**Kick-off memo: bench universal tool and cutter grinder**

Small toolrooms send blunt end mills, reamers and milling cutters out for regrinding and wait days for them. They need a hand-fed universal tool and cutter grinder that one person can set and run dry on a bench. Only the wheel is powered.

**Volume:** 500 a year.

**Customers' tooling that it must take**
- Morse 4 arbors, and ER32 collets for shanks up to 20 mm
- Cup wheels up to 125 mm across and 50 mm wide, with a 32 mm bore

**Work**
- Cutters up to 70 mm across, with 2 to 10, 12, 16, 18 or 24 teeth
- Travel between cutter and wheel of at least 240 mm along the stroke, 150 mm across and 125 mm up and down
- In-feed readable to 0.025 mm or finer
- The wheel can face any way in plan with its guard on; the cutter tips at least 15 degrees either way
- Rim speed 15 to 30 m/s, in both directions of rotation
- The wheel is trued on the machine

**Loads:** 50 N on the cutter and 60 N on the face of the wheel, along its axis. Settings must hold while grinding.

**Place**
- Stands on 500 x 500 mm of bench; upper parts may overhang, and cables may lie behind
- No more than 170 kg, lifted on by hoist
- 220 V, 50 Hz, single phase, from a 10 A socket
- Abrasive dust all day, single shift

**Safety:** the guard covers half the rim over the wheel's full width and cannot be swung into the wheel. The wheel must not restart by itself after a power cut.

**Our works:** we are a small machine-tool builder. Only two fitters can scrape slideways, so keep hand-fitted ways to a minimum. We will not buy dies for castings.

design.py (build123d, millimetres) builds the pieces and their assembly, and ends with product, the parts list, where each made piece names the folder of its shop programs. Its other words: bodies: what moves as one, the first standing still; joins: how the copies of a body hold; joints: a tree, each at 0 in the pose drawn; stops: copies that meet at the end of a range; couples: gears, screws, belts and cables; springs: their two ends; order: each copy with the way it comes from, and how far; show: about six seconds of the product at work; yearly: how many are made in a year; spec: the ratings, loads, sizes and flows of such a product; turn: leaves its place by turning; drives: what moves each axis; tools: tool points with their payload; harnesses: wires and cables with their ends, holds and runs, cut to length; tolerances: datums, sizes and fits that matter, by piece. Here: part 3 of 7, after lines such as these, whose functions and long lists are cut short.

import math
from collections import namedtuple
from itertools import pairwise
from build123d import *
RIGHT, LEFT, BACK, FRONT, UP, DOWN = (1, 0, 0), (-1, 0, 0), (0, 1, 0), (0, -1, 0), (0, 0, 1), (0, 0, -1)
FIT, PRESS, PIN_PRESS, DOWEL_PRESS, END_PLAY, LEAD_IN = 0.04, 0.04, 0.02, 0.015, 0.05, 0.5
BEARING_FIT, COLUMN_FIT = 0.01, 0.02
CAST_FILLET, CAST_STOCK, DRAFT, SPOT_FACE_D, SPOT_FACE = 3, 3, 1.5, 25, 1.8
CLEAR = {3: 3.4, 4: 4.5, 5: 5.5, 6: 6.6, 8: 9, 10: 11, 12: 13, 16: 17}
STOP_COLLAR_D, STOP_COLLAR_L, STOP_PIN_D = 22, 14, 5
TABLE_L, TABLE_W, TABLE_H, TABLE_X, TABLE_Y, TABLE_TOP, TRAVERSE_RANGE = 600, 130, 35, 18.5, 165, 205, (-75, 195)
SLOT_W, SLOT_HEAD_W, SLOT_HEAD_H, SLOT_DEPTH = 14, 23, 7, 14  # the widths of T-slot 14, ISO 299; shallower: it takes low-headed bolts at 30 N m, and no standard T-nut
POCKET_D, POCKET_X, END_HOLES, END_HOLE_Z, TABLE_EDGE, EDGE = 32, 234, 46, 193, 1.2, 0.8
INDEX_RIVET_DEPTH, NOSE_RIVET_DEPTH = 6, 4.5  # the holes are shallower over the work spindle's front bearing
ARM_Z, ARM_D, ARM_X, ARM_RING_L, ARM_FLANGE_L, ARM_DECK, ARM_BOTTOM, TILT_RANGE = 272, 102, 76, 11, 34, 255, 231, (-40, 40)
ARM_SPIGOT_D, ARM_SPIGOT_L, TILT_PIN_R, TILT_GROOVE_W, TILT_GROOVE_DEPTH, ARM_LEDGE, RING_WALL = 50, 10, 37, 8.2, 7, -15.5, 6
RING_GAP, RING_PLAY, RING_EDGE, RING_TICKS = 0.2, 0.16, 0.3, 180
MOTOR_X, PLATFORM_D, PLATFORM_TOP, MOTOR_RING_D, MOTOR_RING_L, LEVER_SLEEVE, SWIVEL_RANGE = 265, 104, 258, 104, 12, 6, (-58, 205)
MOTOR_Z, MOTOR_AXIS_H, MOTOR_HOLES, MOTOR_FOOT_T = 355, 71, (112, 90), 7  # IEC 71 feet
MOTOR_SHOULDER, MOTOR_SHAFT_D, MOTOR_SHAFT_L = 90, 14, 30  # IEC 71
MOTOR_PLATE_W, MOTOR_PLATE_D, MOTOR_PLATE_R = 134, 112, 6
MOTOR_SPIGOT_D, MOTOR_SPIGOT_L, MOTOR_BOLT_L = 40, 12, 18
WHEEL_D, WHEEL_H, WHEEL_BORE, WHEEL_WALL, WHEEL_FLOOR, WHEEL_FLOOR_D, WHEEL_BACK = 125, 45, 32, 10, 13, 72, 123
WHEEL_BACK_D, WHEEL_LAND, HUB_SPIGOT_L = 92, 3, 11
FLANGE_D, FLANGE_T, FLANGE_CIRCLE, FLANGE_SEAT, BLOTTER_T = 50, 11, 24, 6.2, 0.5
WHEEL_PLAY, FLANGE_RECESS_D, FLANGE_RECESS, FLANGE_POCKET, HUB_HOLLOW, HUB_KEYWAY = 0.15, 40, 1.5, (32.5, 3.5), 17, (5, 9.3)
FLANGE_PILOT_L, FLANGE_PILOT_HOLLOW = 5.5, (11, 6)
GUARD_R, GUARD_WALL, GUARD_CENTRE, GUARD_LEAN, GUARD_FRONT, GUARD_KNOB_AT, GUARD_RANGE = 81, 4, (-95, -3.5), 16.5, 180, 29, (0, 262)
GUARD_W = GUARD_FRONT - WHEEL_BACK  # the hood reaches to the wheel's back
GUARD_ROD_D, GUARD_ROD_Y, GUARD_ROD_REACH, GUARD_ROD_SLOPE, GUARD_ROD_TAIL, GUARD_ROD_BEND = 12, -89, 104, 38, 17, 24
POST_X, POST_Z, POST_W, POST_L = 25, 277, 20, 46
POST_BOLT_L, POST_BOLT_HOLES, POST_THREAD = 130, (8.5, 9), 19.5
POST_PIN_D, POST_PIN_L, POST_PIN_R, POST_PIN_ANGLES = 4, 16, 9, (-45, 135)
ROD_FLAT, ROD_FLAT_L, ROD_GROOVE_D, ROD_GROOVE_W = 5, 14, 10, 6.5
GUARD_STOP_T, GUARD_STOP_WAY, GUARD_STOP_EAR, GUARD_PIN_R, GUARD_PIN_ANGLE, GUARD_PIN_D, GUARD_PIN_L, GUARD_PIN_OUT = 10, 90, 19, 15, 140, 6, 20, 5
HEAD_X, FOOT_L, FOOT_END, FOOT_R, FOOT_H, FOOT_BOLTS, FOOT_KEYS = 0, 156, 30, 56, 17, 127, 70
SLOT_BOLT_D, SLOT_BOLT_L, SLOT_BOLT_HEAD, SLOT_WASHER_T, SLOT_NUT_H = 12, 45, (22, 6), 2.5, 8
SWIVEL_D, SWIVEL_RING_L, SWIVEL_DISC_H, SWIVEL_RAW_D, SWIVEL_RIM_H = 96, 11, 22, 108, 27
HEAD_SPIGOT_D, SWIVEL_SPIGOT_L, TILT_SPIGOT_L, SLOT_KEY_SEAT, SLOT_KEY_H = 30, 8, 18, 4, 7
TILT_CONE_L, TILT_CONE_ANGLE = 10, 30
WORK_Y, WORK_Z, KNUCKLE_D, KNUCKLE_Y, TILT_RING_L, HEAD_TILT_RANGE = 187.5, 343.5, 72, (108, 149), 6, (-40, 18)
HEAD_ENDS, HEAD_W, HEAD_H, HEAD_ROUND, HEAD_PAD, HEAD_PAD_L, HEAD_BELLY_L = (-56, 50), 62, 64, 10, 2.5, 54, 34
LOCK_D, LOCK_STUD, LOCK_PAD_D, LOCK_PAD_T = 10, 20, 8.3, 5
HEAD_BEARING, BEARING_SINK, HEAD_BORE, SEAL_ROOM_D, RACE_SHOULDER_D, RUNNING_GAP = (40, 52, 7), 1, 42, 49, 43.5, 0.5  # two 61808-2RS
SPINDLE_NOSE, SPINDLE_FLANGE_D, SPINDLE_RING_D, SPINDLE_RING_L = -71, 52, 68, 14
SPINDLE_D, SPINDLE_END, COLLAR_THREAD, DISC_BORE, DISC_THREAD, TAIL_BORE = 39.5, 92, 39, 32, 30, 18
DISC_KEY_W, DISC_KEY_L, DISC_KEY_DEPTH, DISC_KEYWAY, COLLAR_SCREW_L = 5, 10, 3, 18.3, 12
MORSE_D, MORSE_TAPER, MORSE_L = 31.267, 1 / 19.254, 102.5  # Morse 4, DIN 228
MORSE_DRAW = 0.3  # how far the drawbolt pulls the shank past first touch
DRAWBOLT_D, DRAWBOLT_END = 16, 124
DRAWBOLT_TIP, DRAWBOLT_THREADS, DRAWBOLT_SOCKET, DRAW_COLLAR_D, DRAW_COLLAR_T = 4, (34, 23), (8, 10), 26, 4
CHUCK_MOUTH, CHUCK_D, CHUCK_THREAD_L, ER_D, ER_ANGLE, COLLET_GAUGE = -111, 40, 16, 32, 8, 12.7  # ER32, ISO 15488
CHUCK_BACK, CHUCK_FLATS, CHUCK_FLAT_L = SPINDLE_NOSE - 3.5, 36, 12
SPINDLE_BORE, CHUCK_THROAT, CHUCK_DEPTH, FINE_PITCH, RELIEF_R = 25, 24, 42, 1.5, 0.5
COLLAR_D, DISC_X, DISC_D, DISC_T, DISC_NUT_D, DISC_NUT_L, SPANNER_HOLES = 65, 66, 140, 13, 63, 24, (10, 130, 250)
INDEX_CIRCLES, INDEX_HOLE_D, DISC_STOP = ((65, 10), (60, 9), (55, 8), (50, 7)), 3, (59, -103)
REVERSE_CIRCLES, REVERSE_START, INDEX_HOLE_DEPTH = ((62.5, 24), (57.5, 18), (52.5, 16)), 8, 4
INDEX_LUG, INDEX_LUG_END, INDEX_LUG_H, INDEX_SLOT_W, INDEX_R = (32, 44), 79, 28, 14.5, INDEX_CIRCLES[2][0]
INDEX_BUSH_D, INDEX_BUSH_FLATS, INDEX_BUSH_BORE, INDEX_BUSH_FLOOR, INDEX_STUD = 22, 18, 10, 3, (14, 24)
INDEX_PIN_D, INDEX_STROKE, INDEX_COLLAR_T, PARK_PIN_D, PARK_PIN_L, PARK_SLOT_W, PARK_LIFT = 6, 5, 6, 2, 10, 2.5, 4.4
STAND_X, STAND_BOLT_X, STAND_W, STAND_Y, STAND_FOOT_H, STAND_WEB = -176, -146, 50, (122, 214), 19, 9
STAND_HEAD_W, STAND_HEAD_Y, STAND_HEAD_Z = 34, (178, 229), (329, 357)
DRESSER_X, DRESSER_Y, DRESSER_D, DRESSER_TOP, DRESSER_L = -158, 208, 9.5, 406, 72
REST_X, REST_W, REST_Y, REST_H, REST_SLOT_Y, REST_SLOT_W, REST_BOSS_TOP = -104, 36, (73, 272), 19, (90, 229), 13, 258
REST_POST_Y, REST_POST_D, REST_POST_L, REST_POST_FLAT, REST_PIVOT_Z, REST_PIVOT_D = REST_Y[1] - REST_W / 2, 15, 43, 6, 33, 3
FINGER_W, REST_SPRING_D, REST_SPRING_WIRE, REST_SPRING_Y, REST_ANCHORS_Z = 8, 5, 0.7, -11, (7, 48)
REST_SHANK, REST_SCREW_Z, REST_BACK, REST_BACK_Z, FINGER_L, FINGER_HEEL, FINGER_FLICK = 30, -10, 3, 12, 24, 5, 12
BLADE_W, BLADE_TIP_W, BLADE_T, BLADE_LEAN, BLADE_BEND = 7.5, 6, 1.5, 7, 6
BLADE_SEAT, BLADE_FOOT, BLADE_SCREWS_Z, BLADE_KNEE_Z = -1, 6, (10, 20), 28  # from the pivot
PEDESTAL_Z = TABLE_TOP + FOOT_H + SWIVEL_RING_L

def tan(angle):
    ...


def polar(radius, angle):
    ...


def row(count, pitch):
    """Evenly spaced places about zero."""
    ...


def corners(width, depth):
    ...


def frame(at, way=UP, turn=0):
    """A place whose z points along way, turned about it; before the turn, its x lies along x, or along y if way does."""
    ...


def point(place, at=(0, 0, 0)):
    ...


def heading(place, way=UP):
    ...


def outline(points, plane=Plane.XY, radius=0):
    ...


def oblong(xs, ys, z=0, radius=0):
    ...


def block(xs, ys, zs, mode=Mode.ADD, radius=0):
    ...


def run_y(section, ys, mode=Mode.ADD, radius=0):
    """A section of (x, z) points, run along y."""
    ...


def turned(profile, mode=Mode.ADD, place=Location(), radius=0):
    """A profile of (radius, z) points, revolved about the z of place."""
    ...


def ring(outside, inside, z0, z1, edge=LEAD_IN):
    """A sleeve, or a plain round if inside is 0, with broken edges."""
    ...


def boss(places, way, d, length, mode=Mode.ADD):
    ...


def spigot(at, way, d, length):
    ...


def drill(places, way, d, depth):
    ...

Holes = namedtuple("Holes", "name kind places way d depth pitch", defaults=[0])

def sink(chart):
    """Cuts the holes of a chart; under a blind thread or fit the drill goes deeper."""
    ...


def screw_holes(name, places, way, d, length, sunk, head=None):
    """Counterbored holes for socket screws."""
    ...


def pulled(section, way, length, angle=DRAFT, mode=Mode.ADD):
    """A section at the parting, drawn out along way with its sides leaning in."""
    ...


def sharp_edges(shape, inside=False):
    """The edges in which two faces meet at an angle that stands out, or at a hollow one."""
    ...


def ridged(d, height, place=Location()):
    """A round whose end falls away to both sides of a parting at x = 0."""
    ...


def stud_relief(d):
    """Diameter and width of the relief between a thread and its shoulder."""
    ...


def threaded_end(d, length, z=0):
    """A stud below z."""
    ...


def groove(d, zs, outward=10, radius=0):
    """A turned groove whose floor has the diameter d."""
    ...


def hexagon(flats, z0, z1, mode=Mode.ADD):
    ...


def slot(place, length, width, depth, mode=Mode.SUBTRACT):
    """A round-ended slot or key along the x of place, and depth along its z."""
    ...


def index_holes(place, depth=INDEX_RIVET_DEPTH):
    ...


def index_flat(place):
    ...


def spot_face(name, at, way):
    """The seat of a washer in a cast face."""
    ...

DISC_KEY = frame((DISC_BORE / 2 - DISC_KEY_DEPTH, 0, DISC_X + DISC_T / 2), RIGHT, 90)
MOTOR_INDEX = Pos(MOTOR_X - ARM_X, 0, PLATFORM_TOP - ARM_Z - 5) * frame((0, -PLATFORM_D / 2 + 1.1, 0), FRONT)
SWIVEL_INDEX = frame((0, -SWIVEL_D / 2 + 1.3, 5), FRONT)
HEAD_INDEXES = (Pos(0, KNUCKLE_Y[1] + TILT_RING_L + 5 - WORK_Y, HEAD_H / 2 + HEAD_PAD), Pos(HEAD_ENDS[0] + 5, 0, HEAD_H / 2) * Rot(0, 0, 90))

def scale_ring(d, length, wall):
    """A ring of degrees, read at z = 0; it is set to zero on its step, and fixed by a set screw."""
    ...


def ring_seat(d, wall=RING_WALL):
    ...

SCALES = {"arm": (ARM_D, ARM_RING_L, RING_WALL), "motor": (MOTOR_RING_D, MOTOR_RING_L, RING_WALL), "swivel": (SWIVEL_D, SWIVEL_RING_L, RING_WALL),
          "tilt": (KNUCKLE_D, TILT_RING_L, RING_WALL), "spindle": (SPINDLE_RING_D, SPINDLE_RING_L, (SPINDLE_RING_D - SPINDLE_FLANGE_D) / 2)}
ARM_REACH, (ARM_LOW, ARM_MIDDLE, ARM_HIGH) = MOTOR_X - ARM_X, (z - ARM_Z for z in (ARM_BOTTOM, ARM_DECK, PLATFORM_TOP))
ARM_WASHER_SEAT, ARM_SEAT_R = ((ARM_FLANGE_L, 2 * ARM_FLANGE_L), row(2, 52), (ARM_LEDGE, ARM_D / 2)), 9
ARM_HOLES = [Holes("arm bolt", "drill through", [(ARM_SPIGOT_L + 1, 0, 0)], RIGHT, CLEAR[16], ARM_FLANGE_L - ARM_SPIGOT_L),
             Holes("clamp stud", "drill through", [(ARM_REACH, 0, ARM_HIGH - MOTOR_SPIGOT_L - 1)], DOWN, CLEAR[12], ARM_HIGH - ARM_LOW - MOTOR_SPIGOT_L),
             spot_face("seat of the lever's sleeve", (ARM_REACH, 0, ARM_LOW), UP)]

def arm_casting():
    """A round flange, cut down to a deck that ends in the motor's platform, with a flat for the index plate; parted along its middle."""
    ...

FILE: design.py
def tilt_groove(width):
    """The arc in which the stop pin runs"""
    with BuildSketch(Plane.YZ) as arc:
        with BuildLine(mode=Mode.PRIVATE):
            path = CenterArc((0, 0), TILT_PIN_R, 90 - TILT_RANGE[1], TILT_RANGE[1] - TILT_RANGE[0])
        SlotArc(path, width)
    return arc.sketch


def make_motor_arm():
    casting, across = arm_casting(), row(2, 2 * ARM_D)
    with BuildPart() as arm:
        add(casting)
        block((-ARM_D, ARM_RING_L), across, across, Mode.SUBTRACT)
        block((ARM_REACH / 2, 2 * ARM_REACH), across, (ARM_HIGH, ARM_D), Mode.SUBTRACT)
        # Seats of washer and ring, registers and the stop pin's groove
        block(*ARM_WASHER_SEAT, Mode.SUBTRACT, ARM_SEAT_R)
        spigot((ARM_RING_L, 0, 0), LEFT, ring_seat(ARM_D), ARM_RING_L)
        drill([(0, 0, 0)], RIGHT, ARM_SPIGOT_D, ARM_SPIGOT_L + 1)
        drill([(ARM_REACH, 0, ARM_HIGH)], DOWN, MOTOR_SPIGOT_D, MOTOR_SPIGOT_L + 1)
        extrude(tilt_groove(TILT_GROOVE_W), TILT_GROOVE_DEPTH, dir=RIGHT, mode=Mode.SUBTRACT)
        sink([*ARM_HOLES, index_holes(MOTOR_INDEX)])
    return arm.part


def make_lever_sleeve():
    """Lets the motor's clamp lever swing clear under the arm."""
    with BuildPart() as sleeve:
        ring(22, CLEAR[12], 0, LEVER_SLEEVE)
    return sleeve.part


MOTOR_PLATE_H = MOTOR_Z - MOTOR_AXIS_H - PLATFORM_TOP
POST_SEAT = frame((POST_X, -MOTOR_PLATE_D / 2, POST_Z - PLATFORM_TOP), FRONT, GUARD_ROD_SLOPE)
POST_PINS = [(*polar(POST_PIN_R, angle), 0) for angle in POST_PIN_ANGLES]
MOTOR_PLATE_HOLES = [Holes("motor feet", "tap through", [(x, y, MOTOR_PLATE_H) for x, y in corners(*MOTOR_HOLES)], DOWN, 6, MOTOR_PLATE_H - MOTOR_RING_L),
                     *(Holes("bolt of the guard post", "drill", [(POST_X, y, POST_Z - PLATFORM_TOP)], way, d, MOTOR_PLATE_D / 2 + 2)
                       for y, way, d in zip(row(2, MOTOR_PLATE_D), (BACK, FRONT), POST_BOLT_HOLES)),
                     Holes("pins of the guard post", "drill", [point(POST_SEAT, at) for at in POST_PINS], BACK, POST_PIN_D, POST_PIN_L / 2 + LEAD_IN)]


def make_motor_plate():
    """Swivels on the arm and takes IEC 71 feet. Origin: on the platform."""
    with BuildPart() as plate:
        block(row(2, MOTOR_PLATE_W), row(2, MOTOR_PLATE_D), (MOTOR_RING_L, MOTOR_PLATE_H), radius=MOTOR_PLATE_R)
        spigot((0, 0, MOTOR_RING_L), DOWN, ring_seat(MOTOR_RING_D), MOTOR_RING_L)
        spigot((0, 0, 0), DOWN, MOTOR_SPIGOT_D - FIT, MOTOR_SPIGOT_L)
        drill([(0, 0, MOTOR_PLATE_H)], DOWN, 12, MOTOR_PLATE_H + MOTOR_SPIGOT_L)
        sink(MOTOR_PLATE_HOLES)
    return plate.part


# The hub's own frame: at the shaft's shoulder, z toward the wheel's face
HUB_SEAT = WHEEL_BACK - MOTOR_SHOULDER - BLOTTER_T
HUB_L, HUB_FLOOR, HUB_BACK = HUB_SEAT + HUB_SPIGOT_L, MOTOR_SHAFT_L + 0.5, [(15, 0), (15, HUB_SEAT - 9), (FLANGE_D / 2, HUB_SEAT - 6)]
FLANGE_SCREWS = [polar(FLANGE_CIRCLE / 2, angle) for angle in (0, 120, 240)]
HUB_THREADS = Holes("flange screws", "tap", [(x, y, HUB_L) for x, y in FLANGE_SCREWS], DOWN, 4, 14)
FLANGE_HOLES = screw_holes("flange screws", [(x, y, FLANGE_T) for x, y in FLANGE_SCREWS], DOWN, 4, FLANGE_T - FLANGE_POCKET[1], FLANGE_T - FLANGE_SEAT, 8.3)


def make_wheel_hub():
    """Keyed on the motor shaft, with a 32 spigot for the wheel; its flange is recessed to bear by the rim"""
    with BuildPart() as hub:
        turned([(0, 0), *HUB_BACK, (FLANGE_D / 2, HUB_SEAT), (0, HUB_SEAT)])
        drill([(0, 0, HUB_SEAT)], DOWN, FLANGE_RECESS_D, FLANGE_RECESS)
        spigot((0, 0, HUB_SEAT - FLANGE_RECESS), UP, WHEEL_BORE - WHEEL_PLAY, HUB_L - HUB_SEAT + FLANGE_RECESS)
        drill([(0, 0, 0)], UP, MOTOR_SHAFT_D, HUB_L)
        drill([(0, 0, HUB_FLOOR)], UP, HUB_HOLLOW, HUB_L)
        block((-HUB_KEYWAY[1], 0), row(2, HUB_KEYWAY[0]), (0, HUB_L), Mode.SUBTRACT)
        sink([HUB_THREADS])
    return hub.part


def make_hub_washer():
    """Draws the hub against the shaft's shoulder"""
    with BuildPart() as washer:
        ring(HUB_HOLLOW - 0.2, CLEAR[5], 0, 3, RING_EDGE)
    return washer.part


def make_wheel_flange():
    """Slides over the hub's spigot, and so closes from 14 to 7.5: it grips webs of 8 to 13."""
    with BuildPart() as flange:
        ring(FLANGE_D, 0, 0, FLANGE_T, EDGE)
        # Recess that matches the hub's, room for the spigot, and a pilot that centres it in the hub and passes over the hub screw's head
        drill([(0, 0, 0)], UP, FLANGE_RECESS_D, FLANGE_RECESS)
        drill([(0, 0, 0)], UP, *FLANGE_POCKET)
        spigot((0, 0, FLANGE_POCKET[1]), DOWN, HUB_HOLLOW - WHEEL_PLAY, FLANGE_POCKET[1] + FLANGE_PILOT_L)
        drill([(0, 0, -FLANGE_PILOT_L)], UP, *FLANGE_PILOT_HOLLOW)
        sink(FLANGE_HOLES)
    return flange.part


def make_blotter():
    """Card between wheel and flange"""
    with BuildPart() as blotter:
        turned([(WHEEL_BORE / 2 + 0.1, 0), (FLANGE_D / 2, 0), (FLANGE_D / 2, BLOTTER_T), (WHEEL_BORE / 2 + 0.1, BLOTTER_T)])
    return blotter.part


POST_ROD_Z, GUARD_ROD_LEG = -GUARD_ROD_Y - MOTOR_PLATE_D / 2, GUARD_FRONT + GUARD_ROD_Y + 3
POST_HOLES = [Holes("guard rod", "drill through", [(-POST_W / 2, 0, POST_ROD_Z)], RIGHT, GUARD_ROD_D + 0.1, POST_W),
              Holes("clamp screw", "tap through", [(0, 0, POST_L)], DOWN, 6, POST_L - POST_ROD_Z - 4),
              Holes("bolt", "tap", [(0, 0, 0)], UP, 8, POST_THREAD),
              Holes("pins", "drill", POST_PINS, UP, POST_PIN_D, POST_PIN_L / 2 + LEAD_IN)]


def make_guard_post():
    """Square post that grips the guard rod; a bolt draws it to the motor plate, and two spring pins keep it from turning."""
    with BuildPart() as post:
        block(row(2, POST_W), row(2, POST_W), (0, POST_L))
        sink(POST_HOLES)
    return post.part


ROD_FACE = GUARD_FRONT + GUARD_ROD_Y  # the guard's face, along the leg
ROD_GROOVE, GUARD_STOP_Z = [ROD_FACE - GUARD_KNOB_AT + z for z in row(2, ROD_GROOVE_W)], -GUARD_W - GUARD_STOP_T
ROD_FLAT_BOX = (row(2, ROD_FLAT_L), row(2, GUARD_ROD_D), (ROD_FLAT, GUARD_ROD_D / 2))
ROD_PIN_AT = Pos(GUARD_ROD_REACH, 0, ROD_FACE + GUARD_STOP_Z + GUARD_STOP_T / 2) * Rot(0, 0, GUARD_STOP_WAY - GUARD_ROD_SLOPE - GUARD_LEAN) * frame((0, 0, 0), RIGHT)
ROD_PIN = Holes("spring pin", "drill through", [point(ROD_PIN_AT, (0, 0, GUARD_ROD_D / 2))], heading(ROD_PIN_AT, DOWN), STOP_PIN_D, GUARD_ROD_D)


def make_guard_rod():
    """Bent rod: one leg slides in the post, the guard pivots on the other. Origin: in the post."""
    with BuildPart() as rod:
        with BuildLine(Plane.XZ):
            FilletPolyline((-GUARD_ROD_TAIL, 0), (GUARD_ROD_REACH, 0), (GUARD_ROD_REACH, GUARD_ROD_LEG), radius=GUARD_ROD_BEND)
        with BuildSketch(Plane.YZ.offset(-GUARD_ROD_TAIL)):
            Circle(GUARD_ROD_D / 2)
        sweep()
        chamfer(rod.faces().filter_by(GeomType.PLANE).edges(), EDGE)
        # Flat for the post's screw, groove in which the knob's point keeps the guard on, and the hole that pins its stop
        block(*ROD_FLAT_BOX, Mode.SUBTRACT)
        turned([(r, z) for r, zs in ((ROD_GROOVE_D / 2, ROD_GROOVE), (GUARD_ROD_D, ROD_GROOVE[::-1])) for z in zs], Mode.SUBTRACT, Pos(GUARD_ROD_REACH, 0))
        sink([ROD_PIN])
    return rod.part


GUARD_LUG_R, GUARD_STUD = 11.5, 12
GUARD_RIB_R, GUARD_RIB_W = 15, 12
GUARD_HOLES = [Holes("pivot", "drill through", [(0, 0, 0)], DOWN, GUARD_ROD_D + 0.1, GUARD_W),
               Holes("knob", "tap through", [(GUARD_RIB_R, 0, -GUARD_KNOB_AT)], LEFT, 6, GUARD_RIB_R - GUARD_ROD_D / 2 + 1.5),
               Holes("stop pin", "ream", [(*polar(GUARD_PIN_R, GUARD_PIN_ANGLE), -GUARD_W)], UP, GUARD_PIN_D - PIN_PRESS, GUARD_PIN_L - GUARD_PIN_OUT)]

def guard_hollow():
    inside = GUARD_R - GUARD_WALL
    with BuildPart() as hollow:
        turned([(0, -GUARD_W), (inside, -GUARD_W), (inside - GUARD_W * tan(1), -GUARD_WALL), (0, -GUARD_WALL)], place=Pos(GUARD_CENTRE))
        fillet(hollow.edges().sort_by(Axis.Z)[-1], 2)
    return hollow.part


def guard_casting():
    """Half hood with a closed face and a pivot lug. Origin: on the pivot, in the face; the hood lies behind it."""
    hollow = guard_hollow()
    # Rib that deepens the knob's thread
    with BuildPart() as rib:
        pulled(oblong((0, GUARD_RIB_R), row(2, GUARD_RIB_W), -GUARD_W, CAST_FILLET), UP, GUARD_W - GUARD_KNOB_AT + GUARD_RIB_W / 2, 1)
        fillet(rib.edges().group_by(Axis.Z)[-1], 2)
    with BuildPart() as casting:
        with BuildSketch(Plane.XY.offset(-GUARD_W), mode=Mode.PRIVATE) as mouth:
            with Locations(GUARD_CENTRE):
                Circle(GUARD_R)
            Rectangle(6 * GUARD_R, 2 * GUARD_R, align=(Align.CENTER, Align.MAX), mode=Mode.SUBTRACT)
            with BuildLine():
                eye = CenterArc((0, 0), GUARD_LUG_R, -130, 175)
                nape = JernArc(eye @ 1, eye % 1, 45, 42)
                Polyline(eye @ 0, eye @ 0 - 16 * (eye % 0), nape @ 1)
            make_face()
            fillet(mouth.vertices().filter_by(lambda corner: corner.X < -GUARD_LUG_R), CAST_FILLET)
        pulled(mouth.sketch, UP, GUARD_W, 1)
        fillet(casting.edges().group_by(Axis.Z)[-1], 2)
        add(rib.part)
        add(hollow, mode=Mode.SUBTRACT)
    return casting.part


def make_wheel_guard():
    casting = guard_casting()
    with BuildPart() as guard:
        add(casting)
        sink(GUARD_HOLES)
    return guard.part


GUARD_STOP_HOLES = [Holes("bore", "ream through", [(0, 0, GUARD_STOP_T)], DOWN, GUARD_ROD_D + 0.03, GUARD_STOP_T),
                    Holes("spring pin", "drill through", [(*polar(STOP_COLLAR_D / 2, GUARD_STOP_WAY), GUARD_STOP_T / 2)], (*polar(-1, GUARD_STOP_WAY), 0), STOP_PIN_D, STOP_COLLAR_D)]


def make_guard_stop():
    """Collar, pinned on the rod behind the guard; the guard's pin meets its ear at both ends of the swing, so that the hood cannot reach the wheel"""
    def flank(swing, side):
        return [tuple(Vector(r, side * GUARD_PIN_D / 2).rotate(Axis.Z, GUARD_PIN_ANGLE - swing))[:2] for r in (GUARD_ROD_D / 2, GUARD_STOP_EAR)[::side]]

    with BuildPart() as stop:
        with BuildSketch() as blank:
            Circle(STOP_COLLAR_D / 2)
            add(outline(flank(GUARD_RANGE[0], 1) + flank(GUARD_RANGE[1], -1)))
            fillet(blank.vertices().filter_by(lambda corner: corner.X < 0), 1)
        extrude(amount=GUARD_STOP_T)
        sink(GUARD_STOP_HOLES)
    return stop.part


# Workhead

FOOT_HOLES = [Holes("slot bolts", "drill through", [(x, 0, 0) for x in row(2, FOOT_BOLTS)], UP, CLEAR[SLOT_BOLT_D], FOOT_H),
              Holes("screws of the slot keys", "tap", [(x, 0, SLOT_KEY_SEAT) for x in row(2, FOOT_KEYS)], UP, 5, 9)]


def foot_casting():
    """Lozenge plate with pads for the ring and the two washers. Origin: on the table, in the swivel axis."""
    corner = (FOOT_L / 2, FOOT_END / 2)
    tangent = polar(FOOT_R, math.degrees(math.atan2(corner[1], corner[0]) + math.acos(FOOT_R / math.hypot(*corner))))
    with BuildPart() as casting:
        with BuildSketch(Plane.XY.offset(-CAST_STOCK), mode=Mode.PRIVATE) as sole:
            with BuildLine():
                Polyline((corner[0], 0), corner, tangent)
                ThreePointArc(tangent, (0, FOOT_R), (-tangent[0], tangent[1]))
                Polyline((-tangent[0], tangent[1]), (-corner[0], corner[1]), (-corner[0], 0))
                mirror(about=Plane.XZ)
            make_face()
            fillet(sole.vertices().filter_by(lambda v: abs(v.X) > corner[0] - 1 and abs(v.Y) > 1), 6)
        pulled(sole.sketch, UP, FOOT_H - 0.5 + CAST_STOCK)
        fillet(casting.edges().group_by(Axis.Z)[-1], 1.5)
        for x, r in ((0, SWIVEL_D / 2), *((x, SPOT_FACE_D / 2 - 0.2) for x in row(2, FOOT_BOLTS))):
            turned([(0, FOOT_H - 1), (r, FOOT_H - 1), (r - 0.3, FOOT_H + 2), (0, FOOT_H + 2)], place=Pos(x, 0))
    return casting.part


def make_workhead_foot():
    casting, top = foot_casting(), FOOT_H + SWIVEL_RING_L
    with BuildPart() as foot:
        add(casting)
        boss([(0, 0, 0)], UP, 2 * FOOT_L, FOOT_H, Mode.INTERSECT)
        # Seats of the ring and the keys, spigot and centre thread
        drill([(x, 0, 0) for x in row(2, FOOT_KEYS)], UP, SLOT_W, SLOT_KEY_SEAT)
        spigot((0, 0, FOOT_H), UP, ring_seat(SWIVEL_D), SWIVEL_RING_L)
        spigot((0, 0, top), UP, HEAD_SPIGOT_D - FIT, SWIVEL_SPIGOT_L)
        drill([(0, 0, 0)], UP, 12, top + SWIVEL_SPIGOT_L)
        sink(FOOT_HOLES)
    return foot.part


SLOT_KEY_HOLE = screw_holes("screw", [(0, 0, SLOT_KEY_H)], DOWN, 5, SLOT_KEY_H + SLOT_KEY_SEAT, 5.5, 9)


def make_slot_key():
    """Round tenon that sets the workhead's foot true to the T-slot. Origin: in the sole, z into the slot"""
    with BuildPart() as key:
        ring(SLOT_W - FIT, 0, -SLOT_KEY_SEAT, SLOT_KEY_H)
        sink(SLOT_KEY_HOLE)
    return key.part


def make_swivel_ring():
    return scale_ring(*SCALES["swivel"])


def make_tilt_ring():
    return scale_ring(*SCALES["tilt"])


def make_spindle_ring():
    return scale_ring(*SCALES["spindle"])


# The pedestal's own frame: in the middle of its lower face
KNUCKLE_Z, (KNUCKLE_NOSE, KNUCKLE_BACK) = WORK_Z - PEDESTAL_Z, (y - TABLE_Y for y in KNUCKLE_Y)
KNUCKLE, KNUCKLE_L = frame((0, KNUCKLE_BACK, KNUCKLE_Z), FRONT), KNUCKLE_BACK - KNUCKLE_NOSE
# Bolt holes
PEDESTAL_HOLES = [Holes("swivel bolt", "drill through", [(0, 0, SWIVEL_SPIGOT_L + 1)], UP, CLEAR[12], SWIVEL_DISC_H - SWIVEL_SPIGOT_L),
                  Holes("clamp stud", "drill through", [point(KNUCKLE, (0, 0, TILT_SPIGOT_L + 1))], FRONT, CLEAR[12], KNUCKLE_L - TILT_SPIGOT_L),
                  spot_face("seat of the washer", (0, 0, SWIVEL_DISC_H), DOWN)]


def tilt_cone(d):
    """The cone by which the lever clamps the head's tilt, from its large end"""
    return [(d / 2, 0), (d / 2 - TILT_CONE_L * tan(TILT_CONE_ANGLE), TILT_CONE_L)]


CONE_SEAT, CONE_FLOOR = tilt_cone(ring_seat(KNUCKLE_D) + FIT), TILT_CONE_L + 2


def pedestal_casting():
    """Swivel disc, tapering neck and the knuckle that the head tilts on; parted along its middle."""
    r, back, deck = KNUCKLE_D / 2, KNUCKLE_BACK - 2, SWIVEL_DISC_H + SPOT_FACE
    # Height, half width at the back, front corner, and depth of the bowed front
    neck = ((SWIVEL_DISC_H - 2, 42, (36, -36), -44), (55, 37, (32, -37), -44), (92, 28, (25, -39), -44))
    with BuildPart() as casting:
        ridged(SWIVEL_RAW_D, deck)
        ridged(SWIVEL_RAW_D, CAST_STOCK + 1, frame((0, 0, 0), DOWN))
        with BuildSketch(Plane.XZ, mode=Mode.PRIVATE) as knuckle:
            add(outline([(0, 0), (r, 0), (r, KNUCKLE_L - 6), (19, KNUCKLE_L - 4.5), (12, KNUCKLE_L + 2), (0, KNUCKLE_L + CAST_STOCK)]))
            fillet(knuckle.vertices().sort_by_distance((19, KNUCKLE_L - 4.5))[0], 10)
            fillet(knuckle.vertices().sort_by_distance((r, KNUCKLE_L))[0], CAST_FILLET)
        revolve(KNUCKLE * knuckle.sketch, Axis.Z.located(KNUCKLE))
        ridged(KNUCKLE_D, CAST_STOCK + 0.5, frame(point(KNUCKLE), BACK))
        for z, half, (x, y), bow in neck:
            with BuildSketch(Plane.XY.offset(z)) as section:
                with BuildLine():
                    Polyline((x, y), (half, back - half * tan(DRAFT)), (0, back), (-half, back - half * tan(DRAFT)), (-x, y))
                    ThreePointArc((-x, y), (0, bow), (x, y))
                make_face()
                fillet(section.vertices().filter_by(lambda corner: abs(corner.X) > 1), 6)
        loft()
        fillet(casting.edges(Select.NEW), CAST_FILLET)
    return casting.part


def make_pedestal():
    casting, across = pedestal_casting(), row(2, 2 * SWIVEL_D)
    with BuildPart() as pedestal:
        add(casting)
        block(across, (KNUCKLE_NOSE, SWIVEL_D), (0, 2 * KNUCKLE_Z), Mode.INTERSECT)
        block(across, (KNUCKLE_BACK, 0), [KNUCKLE_Z + z for z in row(2, SWIVEL_D)], Mode.SUBTRACT)
        groove(SWIVEL_D, (0, SWIVEL_RIM_H))
        index_flat(SWIVEL_INDEX)
        # Seat of the head's cone, and registers
        turned([(0, 0), *CONE_SEAT, (CONE_SEAT[1][0], CONE_FLOOR), (0, CONE_FLOOR)], Mode.SUBTRACT, KNUCKLE)
        drill([(0, 0, 0)], UP, HEAD_SPIGOT_D, SWIVEL_SPIGOT_L + 1)
        drill([point(KNUCKLE)], FRONT, HEAD_SPIGOT_D, TILT_SPIGOT_L + 1)
        sink([*PEDESTAL_HOLES, index_holes(SWIVEL_INDEX)])
    return pedestal.part


# The workhead's own frame: where the spindle's axis passes the tilt axis
HEAD_FACE = KNUCKLE_Y[1] - WORK_Y
HEAD_SHOULDER, INDEX_LUG_ROOT, INDEX_SLOT = HEAD_FACE + TILT_RING_L, HEAD_W / 2 + 6, (INDEX_CIRCLES[-1][0], INDEX_CIRCLES[0][0])
HEAD_HOLES = [
    Holes("lock knob", "tap through", [(0, 0, HEAD_H / 2 + HEAD_PAD)], DOWN, LOCK_D, (HEAD_H - HEAD_BORE) / 2 + HEAD_PAD + 1),
    *map(index_holes, HEAD_INDEXES, (INDEX_RIVET_DEPTH, NOSE_RIVET_DEPTH)),
    Holes("clamp stud", "tap", [(0, HEAD_FACE - TILT_SPIGOT_L, 0)], BACK, 12, 23),
]
# Diameter and depth, from each end, of a bearing's seat and of the room behind its seal
HEAD_SEATS = ((HEAD_BEARING[1] - BEARING_FIT, BEARING_SINK + HEAD_BEARING[2]), (SEAL_ROOM_D, BEARING_SINK + HEAD_BEARING[2] + 1))
BEARING_FACES = (HEAD_ENDS[0] + BEARING_SINK, HEAD_ENDS[1] - BEARING_SINK)


def head_half(pad_l):
    """One half of the round-edged bearing block, which swells round the tilt boss to a pad of that length."""
    half, top, swell, r = HEAD_W / 2, HEAD_H / 2, KNUCKLE_D / 2, KNUCKLE_D / 2 - 0.5
    ends, (left, right), across = (HEAD_ENDS[0] - CAST_STOCK, HEAD_ENDS[1] + CAST_STOCK), row(2, pad_l), row(2, 4 * HEAD_W)
    with BuildPart() as casting:
        pulled(oblong(ends, (-half, half)), UP, swell + 1, 1)
        with BuildSketch(Plane.XZ) as side:
            add(outline([(across[0], 0), (across[0], top), (left - 3, top), (left + 3, swell), (right - 3, swell), (right + 3, top), (across[1], top), (across[1], 0)]))
            fillet(side.vertices().filter_by_position(Axis.X, *HEAD_ENDS), HEAD_ROUND + 1)
        extrude(amount=HEAD_W, both=True, mode=Mode.INTERSECT)
        fillet(casting.edges().filter_by(lambda edge: edge.center().Z > top - 1 and abs(edge.center().Y) > half - 2), HEAD_ROUND)
        turned([(0, -CAST_STOCK), (r, 1 - CAST_STOCK), (r, 20), (0, 20)], place=frame((0, HEAD_SHOULDER, 0), BACK, 90))
        # Lug of the index pin
        pulled(oblong((INDEX_LUG[0] - 2.5, INDEX_LUG[1] + 2.5), (half - 8, INDEX_LUG_END), radius=CAST_FILLET), UP, INDEX_LUG_H / 2)
        fillet(casting.faces().filter_by(Plane.XY).filter_by_position(Axis.Z, 1, top - 1).edges().filter_by_position(Axis.Y, half, INDEX_LUG_END), 2)
        split(bisect_by=Plane.XY)
        fillet(sharp_edges(casting.part, inside=True), CAST_FILLET)
        split(bisect_by=Plane.XY.offset(top + HEAD_PAD), keep=Keep.BOTTOM)
    return casting.part


def head_casting():
    """Parted through both axes."""
    upper, lower = head_half(HEAD_PAD_L), head_half(HEAD_BELLY_L)
    with BuildPart() as casting:
        add([upper, lower.mirror(Plane.XY)])
    return casting.part


def make_workhead_housing():
    """Carries the work spindle in two sealed ball bearings, which the spindle's collar preloads against each other."""
    casting, across = head_casting(), row(2, 2 * HEAD_H)
    with BuildPart() as housing:
        add(casting)
        block(HEAD_ENDS, (HEAD_SHOULDER, 2 * HEAD_W), across, Mode.INTERSECT)
        # Seat of the ring, tilt cone and spigot, faces and slot of the index lug, and the bore with its bearing seats
        boss([(0, HEAD_SHOULDER, 0)], FRONT, ring_seat(KNUCKLE_D), TILT_RING_L)
        turned([(0, 0), *tilt_cone(ring_seat(KNUCKLE_D)), (0, TILT_CONE_L)], place=frame((0, HEAD_FACE, 0), FRONT))
        spigot((0, HEAD_FACE, 0), FRONT, HEAD_SPIGOT_D - FIT, TILT_SPIGOT_L)
        for xs in ((0, INDEX_LUG[0]), (INDEX_LUG[1], HEAD_ENDS[1])):
            block(xs, (INDEX_LUG_ROOT, 2 * HEAD_W), across, Mode.SUBTRACT)
        slot(frame((INDEX_LUG[0], sum(INDEX_SLOT) / 2, 0), RIGHT), INDEX_SLOT[1] - INDEX_SLOT[0] + INDEX_SLOT_W, INDEX_SLOT_W, INDEX_LUG[1] - INDEX_LUG[0])
        drill([(HEAD_ENDS[0], 0, 0)], RIGHT, HEAD_BORE, HEAD_ENDS[1] - HEAD_ENDS[0])
        for x, way in zip(HEAD_ENDS, (RIGHT, LEFT)):
            for seat in HEAD_SEATS:
                drill([(x, 0, 0)], way, *seat)
            turned([(0, 0), (HEAD_SEATS[0][0] / 2 + LEAD_IN, 0), (HEAD_SEATS[0][0] / 2, LEAD_IN), (0, LEAD_IN)], Mode.SUBTRACT, frame((x, 0, 0), way))
        sink(HEAD_HOLES)
    return housing.part


def morse_radius(x):
    return (MORSE_D - (x - SPINDLE_NOSE) * MORSE_TAPER) / 2


# Diameter and end of each step behind the flange: shoulder, front journal, waist, rear journal, collar's thread, disc's seat and its nut's thread
SPINDLE_FLANGE_END = HEAD_ENDS[0] - RUNNING_GAP
SPINDLE_STEPS = ((RACE_SHOULDER_D, BEARING_FACES[0]), (HEAD_BEARING[0] + BEARING_FIT, BEARING_FACES[0] + HEAD_BEARING[2] + 1), (SPINDLE_D, BEARING_FACES[1] - HEAD_BEARING[2] - 1),
                 (HEAD_BEARING[0] - BEARING_FIT / 2, BEARING_FACES[1] - RUNNING_GAP), (COLLAR_THREAD, DISC_X), (DISC_BORE - BEARING_FIT, DISC_X + DISC_T - RUNNING_GAP),
                 (DISC_THREAD, SPINDLE_END))
# Reliefs for the threading tool and the grinding wheel: diameter and ends
SPINDLE_RELIEFS = [(d - 2.4, (z, z + 3)) for (_, z), (d, _) in (SPINDLE_STEPS[3:5], SPINDLE_STEPS[5:])]
CHUCK_RELIEF = (30, (CHUCK_BACK, CHUCK_BACK + 2))
MORSE_SOCKET = [(morse_radius(x), x) for x in (SPINDLE_NOSE, SPINDLE_NOSE + MORSE_L + 5)]
MORSE_SHANK = [(morse_radius(x - MORSE_DRAW), x) for x in (SPINDLE_NOSE + MORSE_L - 1, CHUCK_BACK)]
COLLET_SEAT = [(d / 2, CHUCK_MOUTH + (ER_D - d) / 2 / tan(ER_ANGLE)) for d in (ER_D, CHUCK_THROAT)]
DRAW_THREAD = Holes("drawbolt", "tap", [(0, 0, SPINDLE_NOSE + MORSE_L)], DOWN, DRAWBOLT_D, 32)
SOCKET_PILOT = Holes("socket", "drill", [(0, 0, SPINDLE_NOSE)], UP, SPINDLE_BORE, MORSE_L + 10)


def spindle_profile():
    """From the tail to the flange; each step that rises has a lead-in."""
    profile = [(DISC_THREAD / 2 - 1, SPINDLE_END), (DISC_THREAD / 2, SPINDLE_END - 1)]
    for (last, _), (d, z) in pairwise(reversed(SPINDLE_STEPS)):
        lead = min((d - last) / 2, 1 if d == COLLAR_THREAD else LEAD_IN)
        profile += dict.fromkeys([(last / 2, z), (d / 2 - lead, z), (d / 2, z - abs(lead))])
    return [*profile, (RACE_SHOULDER_D / 2, SPINDLE_FLANGE_END)]


def make_work_spindle():
    """Hollow spindle with a Morse 4 socket, two journals, and a keyed seat for the index disc between two fine threads. z runs from nose to tail."""
    with BuildPart() as spindle:
        spigot((0, 0, SPINDLE_FLANGE_END), DOWN, SPINDLE_FLANGE_D - RING_PLAY, SPINDLE_FLANGE_END - SPINDLE_NOSE)
        turned([(0, SPINDLE_END), *spindle_profile(), (0, SPINDLE_FLANGE_END)])
        for relief in SPINDLE_RELIEFS:
            groove(*relief, radius=RELIEF_R)
        slot(DISC_KEY, DISC_KEY_L, DISC_KEY_W, DISC_KEY_W)
        drill([(0, 0, SPINDLE_NOSE)], UP, TAIL_BORE, SPINDLE_END - SPINDLE_NOSE)
        sink([SOCKET_PILOT])
        turned([(0, SPINDLE_NOSE), *MORSE_SOCKET, (0, MORSE_SOCKET[1][1])], Mode.SUBTRACT)
    return spindle.part


def make_collet_chuck():
    """Morse 4 shank with an M16 thread, and an ER32 nose with M40 x 1.5 and spanner flats."""
    end = SPINDLE_NOSE + MORSE_L
    with BuildPart() as chuck:
        ring(CHUCK_D, 0, CHUCK_MOUTH, CHUCK_BACK, 1)
        turned([(0, end), (MORSE_SHANK[0][0] - 1, end), *MORSE_SHANK, (0, CHUCK_BACK)])
        groove(*CHUCK_RELIEF, radius=RELIEF_R)
        turned([(0, CHUCK_MOUTH), *COLLET_SEAT, (0, COLLET_SEAT[1][1])], Mode.SUBTRACT)
        sink([DRAW_THREAD, Holes("throat", "drill", [(0, 0, CHUCK_MOUTH)], UP, CHUCK_THROAT, CHUCK_DEPTH)])
        for side in (-1, 1):
            block(sorted((side * CHUCK_FLATS / 2, side * CHUCK_D)), row(2, CHUCK_D), (CHUCK_BACK - CHUCK_FLAT_L, CHUCK_BACK), Mode.SUBTRACT)
    return chuck.part


def radial(name, kind, outside, angles, z, d, depth):
    """Holes round a rim, toward its axis."""
    return [Holes(name, kind, [(*polar(outside / 2, angle), z)], (*polar(-1, angle), 0), d, depth) for angle in angles]


# The collar's own frame: on the rear bearing's inner ring, against which its nose bears
COLLAR_L, COLLAR_NOSE = DISC_X - RUNNING_GAP - BEARING_FACES[1], BEARING_SINK + RUNNING_GAP
COLLAR_MIDDLE = (COLLAR_L + COLLAR_NOSE) / 2
COLLAR_HOLES = [*radial("spanner hole", "drill", COLLAR_D, SPANNER_HOLES[1:], COLLAR_MIDDLE, 7, 6),
                *radial("set screw", "tap through", COLLAR_D, SPANNER_HOLES[:1], COLLAR_MIDDLE, 6, (COLLAR_D - COLLAR_THREAD) / 2 + FINE_PITCH)]


def make_spindle_collar():
    """Threaded collar that preloads the spindle's bearings, with two spanner holes and a brass-tipped set screw."""
    with BuildPart() as collar:
        ring(COLLAR_D, 0, COLLAR_NOSE, COLLAR_L, EDGE)
        boss([(0, 0, 0)], UP, RACE_SHOULDER_D, COLLAR_NOSE)
        drill([(0, 0, 0)], UP, COLLAR_THREAD, COLLAR_L)
        sink(COLLAR_HOLES)
    return collar.part


DISC_HOLES = [*(Holes(f"circle of {count}", "ream", [(*polar(r, start + 360 * k / count), z) for k in range(count)], way, INDEX_HOLE_D, INDEX_HOLE_DEPTH)
                for circles, start, z, way in ((INDEX_CIRCLES, -90, 0, UP), (REVERSE_CIRCLES, REVERSE_START, DISC_T, DOWN)) for r, count in circles),
              Holes("thread for a stop", "tap", [(*polar(*DISC_STOP), 0)], UP, 6, 7)]


def make_index_disc():
    """Keyed on the spindle, either way round. One face has circles of 10, 9, 8 and 7 holes; the other of 24, 18 and 16, which also divide by 6 and 12."""
    with BuildPart() as disc:
        ring(DISC_D, DISC_BORE, 0, DISC_T, EDGE)
        block((0, DISC_KEYWAY), row(2, DISC_KEY_W), (0, DISC_T), Mode.SUBTRACT)
        sink(DISC_HOLES)
    return disc.part


DISC_NUT_RELIEF = (DISC_THREAD + 0.5, (DISC_NUT_L - 8.5, DISC_NUT_L - 6))
DISC_NUT_HOLES = radial("spanner hole", "drill", DISC_NUT_D, SPANNER_HOLES, DISC_NUT_L / 2, 8, 6)


def make_disc_nut():
    """Cap nut that clamps the index disc. It bears the drawbolt's nut outside, and its collar inside when the chuck is forced out."""
    with BuildPart() as nut:
        ring(DISC_NUT_D, CLEAR[16], 0, DISC_NUT_L, EDGE)
        drill([(0, 0, 0)], UP, DISC_THREAD, DISC_NUT_RELIEF[1][1])
        groove(*DISC_NUT_RELIEF, outward=-1)
        sink(DISC_NUT_HOLES)
    return nut.part


DRAW_COLLAR = [SPINDLE_END + MORSE_DRAW + z for z in (0, DRAW_COLLAR_T)]
DRAWBOLT_STUDS = [(DRAWBOLT_TIP, DRAWBOLT_TIP + DRAWBOLT_THREADS[0]), (DRAWBOLT_END, DRAWBOLT_END - DRAWBOLT_THREADS[1])]
KEY_PILOT = Holes("pilot of the socket", "drill", [(0, 0, DRAWBOLT_END)], DOWN, DRAWBOLT_SOCKET[0], DRAWBOLT_SOCKET[1] + 2)


def make_drawbolt():
    """Its nut draws the chuck in. With the nut slack, a key screws it out until its collar meets the disc nut and forces the taper free; no force reaches the bearings."""
    with BuildPart() as bolt:
        ring(DRAWBOLT_D, 0, DRAWBOLT_TIP, DRAWBOLT_END, 1.5)
        # Collar and hexagon socket
        ring(DRAW_COLLAR_D, 0, *DRAW_COLLAR)
        sink([KEY_PILOT])
        hexagon(DRAWBOLT_SOCKET[0] + END_PLAY, DRAWBOLT_END - DRAWBOLT_SOCKET[1], DRAWBOLT_END, Mode.SUBTRACT)
    return bolt.part


INDEX_BUSH_L = DISC_X - INDEX_LUG[1] - 1
INDEX_NECK_D, INDEX_NECK_L = stud_relief(INDEX_STUD[0])
INDEX_RELIEF = (INDEX_NECK_D, (-INDEX_NECK_L, 0))
PARK_SLOT = (row(2, INDEX_STUD[0] + 1), row(2, PARK_SLOT_W), (-INDEX_STUD[1], INDEX_STROKE - INDEX_STUD[1]))


def make_index_bush():
    """Guides the index pin and houses its spring; it is clamped in the lug's slot at the circle in use. Origin: its shoulder"""
    with BuildPart() as bush:
        spigot((0, 0, 0), UP, INDEX_BUSH_D, INDEX_BUSH_L)
        block(row(2, INDEX_BUSH_FLATS), row(2, 2 * INDEX_BUSH_D), (0, INDEX_BUSH_L), Mode.INTERSECT)
        spigot((0, 0, 0), DOWN, *INDEX_STUD)
        groove(*INDEX_RELIEF, radius=RELIEF_R)
        drill([(0, 0, INDEX_BUSH_FLOOR)], UP, INDEX_BUSH_BORE, INDEX_BUSH_L)
        drill([(0, 0, INDEX_BUSH_FLOOR)], DOWN, INDEX_PIN_D, INDEX_BUSH_FLOOR + INDEX_STUD[1])
        block(*PARK_SLOT, Mode.SUBTRACT)
    return bush.part


# The pin's own frame: at the disc's face, z into the disc
PIN_SEAT, PIN_SHOULDER = (INDEX_LUG[1] + z - DISC_X for z in (INDEX_BUSH_FLOOR, -INDEX_STUD[1] - 1))
PIN_STOP, PIN_STOP_D, PIN_STUD, PIN_COLLAR_D, PIN_NOSE = PIN_SEAT + INDEX_STROKE, 7.5, (5, 10), INDEX_BUSH_BORE - 0.1, 3.5
PIN_TIP = [((INDEX_HOLE_D - FIT) / 2 - less, z) for less, z in ((LEAD_IN, PIN_NOSE), (0, PIN_NOSE - LEAD_IN), (0, 0))]
PIN_SHANK = [*(((INDEX_PIN_D - FIT) / 2, z) for z in (PIN_SHOULDER, PIN_STOP)), *((PIN_STOP_D / 2, z) for z in (PIN_STOP, -INDEX_COLLAR_T)), (PIN_COLLAR_D / 2, -INDEX_COLLAR_T)]
PARK_Z = PIN_SHOULDER + 1 + PARK_LIFT - PARK_PIN_D / 2
PARK_HOLE = Holes("cross pin", "ream through", [(INDEX_PIN_D / 2, 0, PARK_Z)], LEFT, PARK_PIN_D - PIN_PRESS, INDEX_PIN_D)


def make_index_pin():
    """Sprung into the disc; drawn back by its knurled nut and given a quarter turn, it rests on its cross pin and leaves the spindle free"""
    with BuildPart() as pin:
        turned([(0, PIN_NOSE), *PIN_TIP, (PIN_COLLAR_D / 2, 0), *reversed(PIN_SHANK), (0, PIN_SHOULDER)])
        threaded_end(*PIN_STUD, PIN_SHOULDER)
        sink([PARK_HOLE])
    return pin.part


def make_lock_pad():
    """Brass pad between the lock knob and the work spindle"""
    with BuildPart() as pad:
        ring(LOCK_PAD_D, 0, 0, LOCK_PAD_T, RING_EDGE)
    return pad.part


# Dresser stand and tooth rest

# The stand's own frame: on the table, at its left face, over the slot
DRESSER_AT = (DRESSER_X - STAND_X, DRESSER_Y - TABLE_Y, WORK_Z - TABLE_TOP)
STAND_HOLES = [
    Holes("slot bolt", "drill through", [(STAND_BOLT_X - STAND_X, 0, 0)], UP, CLEAR[SLOT_BOLT_D], STAND_FOOT_H + CAST_STOCK),
    spot_face("seat of the nut", (STAND_BOLT_X - STAND_X, 0, STAND_FOOT_H), DOWN),
    Holes("upright seat", "drill", [(*DRESSER_AT[:2], STAND_HEAD_Z[1] - TABLE_TOP)], DOWN, DRESSER_D + 0.1, STAND_HEAD_Z[1] - DRESSER_TOP + DRESSER_L),
    Holes("level seat", "drill through", [(DRESSER_AT[0], STAND_HEAD_Y[0] - TABLE_Y, DRESSER_AT[2])], BACK, DRESSER_D + 0.1, STAND_HEAD_Y[1] - STAND_HEAD_Y[0]),
    Holes("clamp screw", "tap through", [(0, *DRESSER_AT[1:])], RIGHT, 5, DRESSER_AT[0] - 3.5),
]


def stand_casting():
    """Angle-section upright that holds the diamond upright or level at centre height; parted at its left face."""
    front, back = (y - TABLE_Y for y in STAND_Y)
    (brow, nape), (chin, top), deck = (y - TABLE_Y for y in STAND_HEAD_Y), (z - TABLE_TOP for z in STAND_HEAD_Z), STAND_FOOT_H + SPOT_FACE
    with BuildPart() as hollow:
        pulled(outline([(front - 20, deck), (back - 16, deck), (back - 16, chin), (front - 20, chin)], Plane.YZ.offset(STAND_W), 5), LEFT, STAND_W - STAND_WEB)
        fillet(hollow.edges().group_by(Axis.X)[0], CAST_FILLET)
    with BuildPart() as casting:
        side = [(front, -CAST_STOCK), (front, deck + 2), (brow, chin - 7), (brow, top), (nape, top), (nape, chin - 8), (back, 45), (back, -CAST_STOCK)]
        pulled(outline(side, Plane.YZ, CAST_FILLET), RIGHT, STAND_W + 1, 1)
        run_y([(STAND_W, -top), (2 * STAND_W, 0), (STAND_HEAD_W, 2 * top), (STAND_HEAD_W, chin), (STAND_W, deck)], (front - 1, nape + 1), Mode.SUBTRACT, 10)
        fillet(sharp_edges(casting.part).filter_by_position(Axis.X, 1, 2 * STAND_W), 2)
        add(hollow.part, mode=Mode.SUBTRACT)
        fillet(sharp_edges(casting.part).filter_by_position(Axis.X, 1, 2 * STAND_W), 1.2)
    return casting.part


def make_dresser_stand():
    casting = stand_casting()
    with BuildPart() as stand:
        add(casting)
        split(bisect_by=Plane.XY)
        sink(STAND_HOLES)
    return stand.part


# The foot's own frame: on the table, under the post
REST_TOP, REST_SLOT = REST_BOSS_TOP - TABLE_TOP, [y - REST_POST_Y for y in REST_SLOT_Y]
REST_FOOT_HOLES = [Holes("post", "ream", [(0, 0, REST_TOP)], DOWN, REST_POST_D, REST_SHANK + 10),
                   Holes("set screw", "tap through", [(0, REST_W / 2, REST_TOP + REST_SCREW_Z)], FRONT, 6, (REST_W - REST_POST_D) / 2 + 1)]


def rest_casting():
    r, top = REST_W / 2 - 1, REST_TOP + CAST_STOCK
    with BuildPart() as casting:
        with BuildSketch(Plane.XY.offset(-CAST_STOCK), mode=Mode.PRIVATE) as sole:
            with Locations((0, sum(REST_Y) / 2 - REST_POST_Y)):
                SlotOverall(REST_Y[1] - REST_Y[0], REST_W, rotation=90)
        pulled(sole.sketch, UP, top + CAST_STOCK, 1)
        turned([(r, REST_H), (REST_Y[1], REST_H), (REST_Y[1], 2 * top), (r - (2 * top - REST_H) * tan(1), 2 * top)], Mode.SUBTRACT, Rot(0, 0, -90), CAST_FILLET)
        fillet(casting.edges().filter_by_position(Axis.Z, REST_H - 0.01, REST_H + 0.01).filter_by_position(Axis.Y, -REST_Y[1], -REST_W), 1.5)
    return casting.part


def make_rest_foot():
    """Slotted foot of the tooth rest."""
    casting = rest_casting()
    with BuildPart() as foot:
        add(casting)
        block(row(2, 2 * REST_W), (-REST_Y[1], REST_W), (0, REST_TOP), Mode.INTERSECT)
        slot(frame((0, sum(REST_SLOT) / 2, 0), UP, 90), REST_SLOT[1] - REST_SLOT[0], REST_SLOT_W, REST_H)
        sink(REST_FOOT_HOLES)
    return foot.part


REST_FORK = (row(2, FINGER_W), row(2, REST_POST_D), (REST_PIVOT_Z - FINGER_HEEL, REST_POST_L))
REST_FLAT = (row(2, REST_POST_D), (-REST_POST_D / 2, -REST_POST_FLAT), (2, REST_POST_L))
REST_BACK_FLAT = (row(2, REST_POST_D), (REST_BACK, REST_POST_D / 2), (REST_BACK_Z, REST_POST_L))
REST_POST_HOLES = [Holes("pivot", "ream through", [(-REST_POST_D / 2, 0, REST_PIVOT_Z)], RIGHT, REST_PIVOT_D - PIN_PRESS, REST_POST_D),
                   Holes("spring anchor", "tap", [(0, -REST_POST_FLAT, REST_ANCHORS_Z[0])], BACK, 3, 8)]

def make_rest_post():
    """Slides in the foot to centre height; forked for the finger, and flat behind the spring. Origin: at the top of the foot."""
    with BuildPart() as post:
        ring(REST_POST_D - FIT, 0, -REST_SHANK, REST_POST_L, 1)
        block(*REST_FORK, Mode.SUBTRACT)
        block(*REST_FLAT, Mode.SUBTRACT)
        # Flat that lets the wheel's face pass
        block(*REST_BACK_FLAT, Mode.SUBTRACT)
        sink(REST_POST_HOLES)
    return post.part


FINGER_HOLES = [Holes("pivot", "ream through", [(FINGER_W / 2, 0, 0)], LEFT, REST_PIVOT_D + 0.03, FINGER_W),
                Holes("spring anchor and blade screws", "tap through", [(0, BLADE_SEAT, z) for z in sorted((REST_ANCHORS_Z[1] - REST_PIVOT_Z, *BLADE_SCREWS_Z))],
                      FRONT, 3, REST_POST_FLAT + BLADE_SEAT)]
FINGER_REBATE = (row(2, FINGER_W), (BLADE_SEAT, REST_BACK), (BLADE_FOOT, FINGER_L))


def finger_side():
    """The finger's outline, flush with both flats of the post."""
    crown = FINGER_HEEL * tan(FINGER_FLICK / 2)
    heel = (REST_BACK, (REST_BACK - crown) * tan(FINGER_FLICK) - FINGER_HEEL)
    with BuildSketch(Plane.YZ) as side:
        add(outline([(-REST_POST_FLAT, -FINGER_HEEL), (crown, -FINGER_HEEL), heel, (REST_BACK, FINGER_L), (-REST_POST_FLAT, FINGER_L)]))
        fillet(side.vertices().sort_by_distance((crown, -FINGER_HEEL))[0], FINGER_HEEL)
    return side.sketch


def make_rest_finger():
    """Flicks back to let a tooth pass; the spring presses its toe onto the floor of the fork, and its heel ends the flick. Origin: on the pivot."""
    side = finger_side()
    with BuildPart() as finger:
        extrude(side, (FINGER_W - 0.15) / 2, both=True)
        # Rebate in which the blade stands, deep enough to hide its screws from the wheel
        block(*FINGER_REBATE, Mode.SUBTRACT)
        sink(FINGER_HOLES)
    return finger.part


# The blade's own frame: on the floor of the finger's rebate at the height of the pivot, y upward and z toward the wheel
BLADE_KNEE = Pos(0, BLADE_KNEE_Z, BLADE_T + BLADE_BEND) * Rot(BLADE_LEAN, 0, 0) * Pos(0, 0, -BLADE_T - BLADE_BEND)
BLADE_REACH = (WORK_Z - REST_BOSS_TOP - REST_PIVOT_Z - BLADE_KNEE.position.Y) / math.cos(math.radians(BLADE_LEAN))
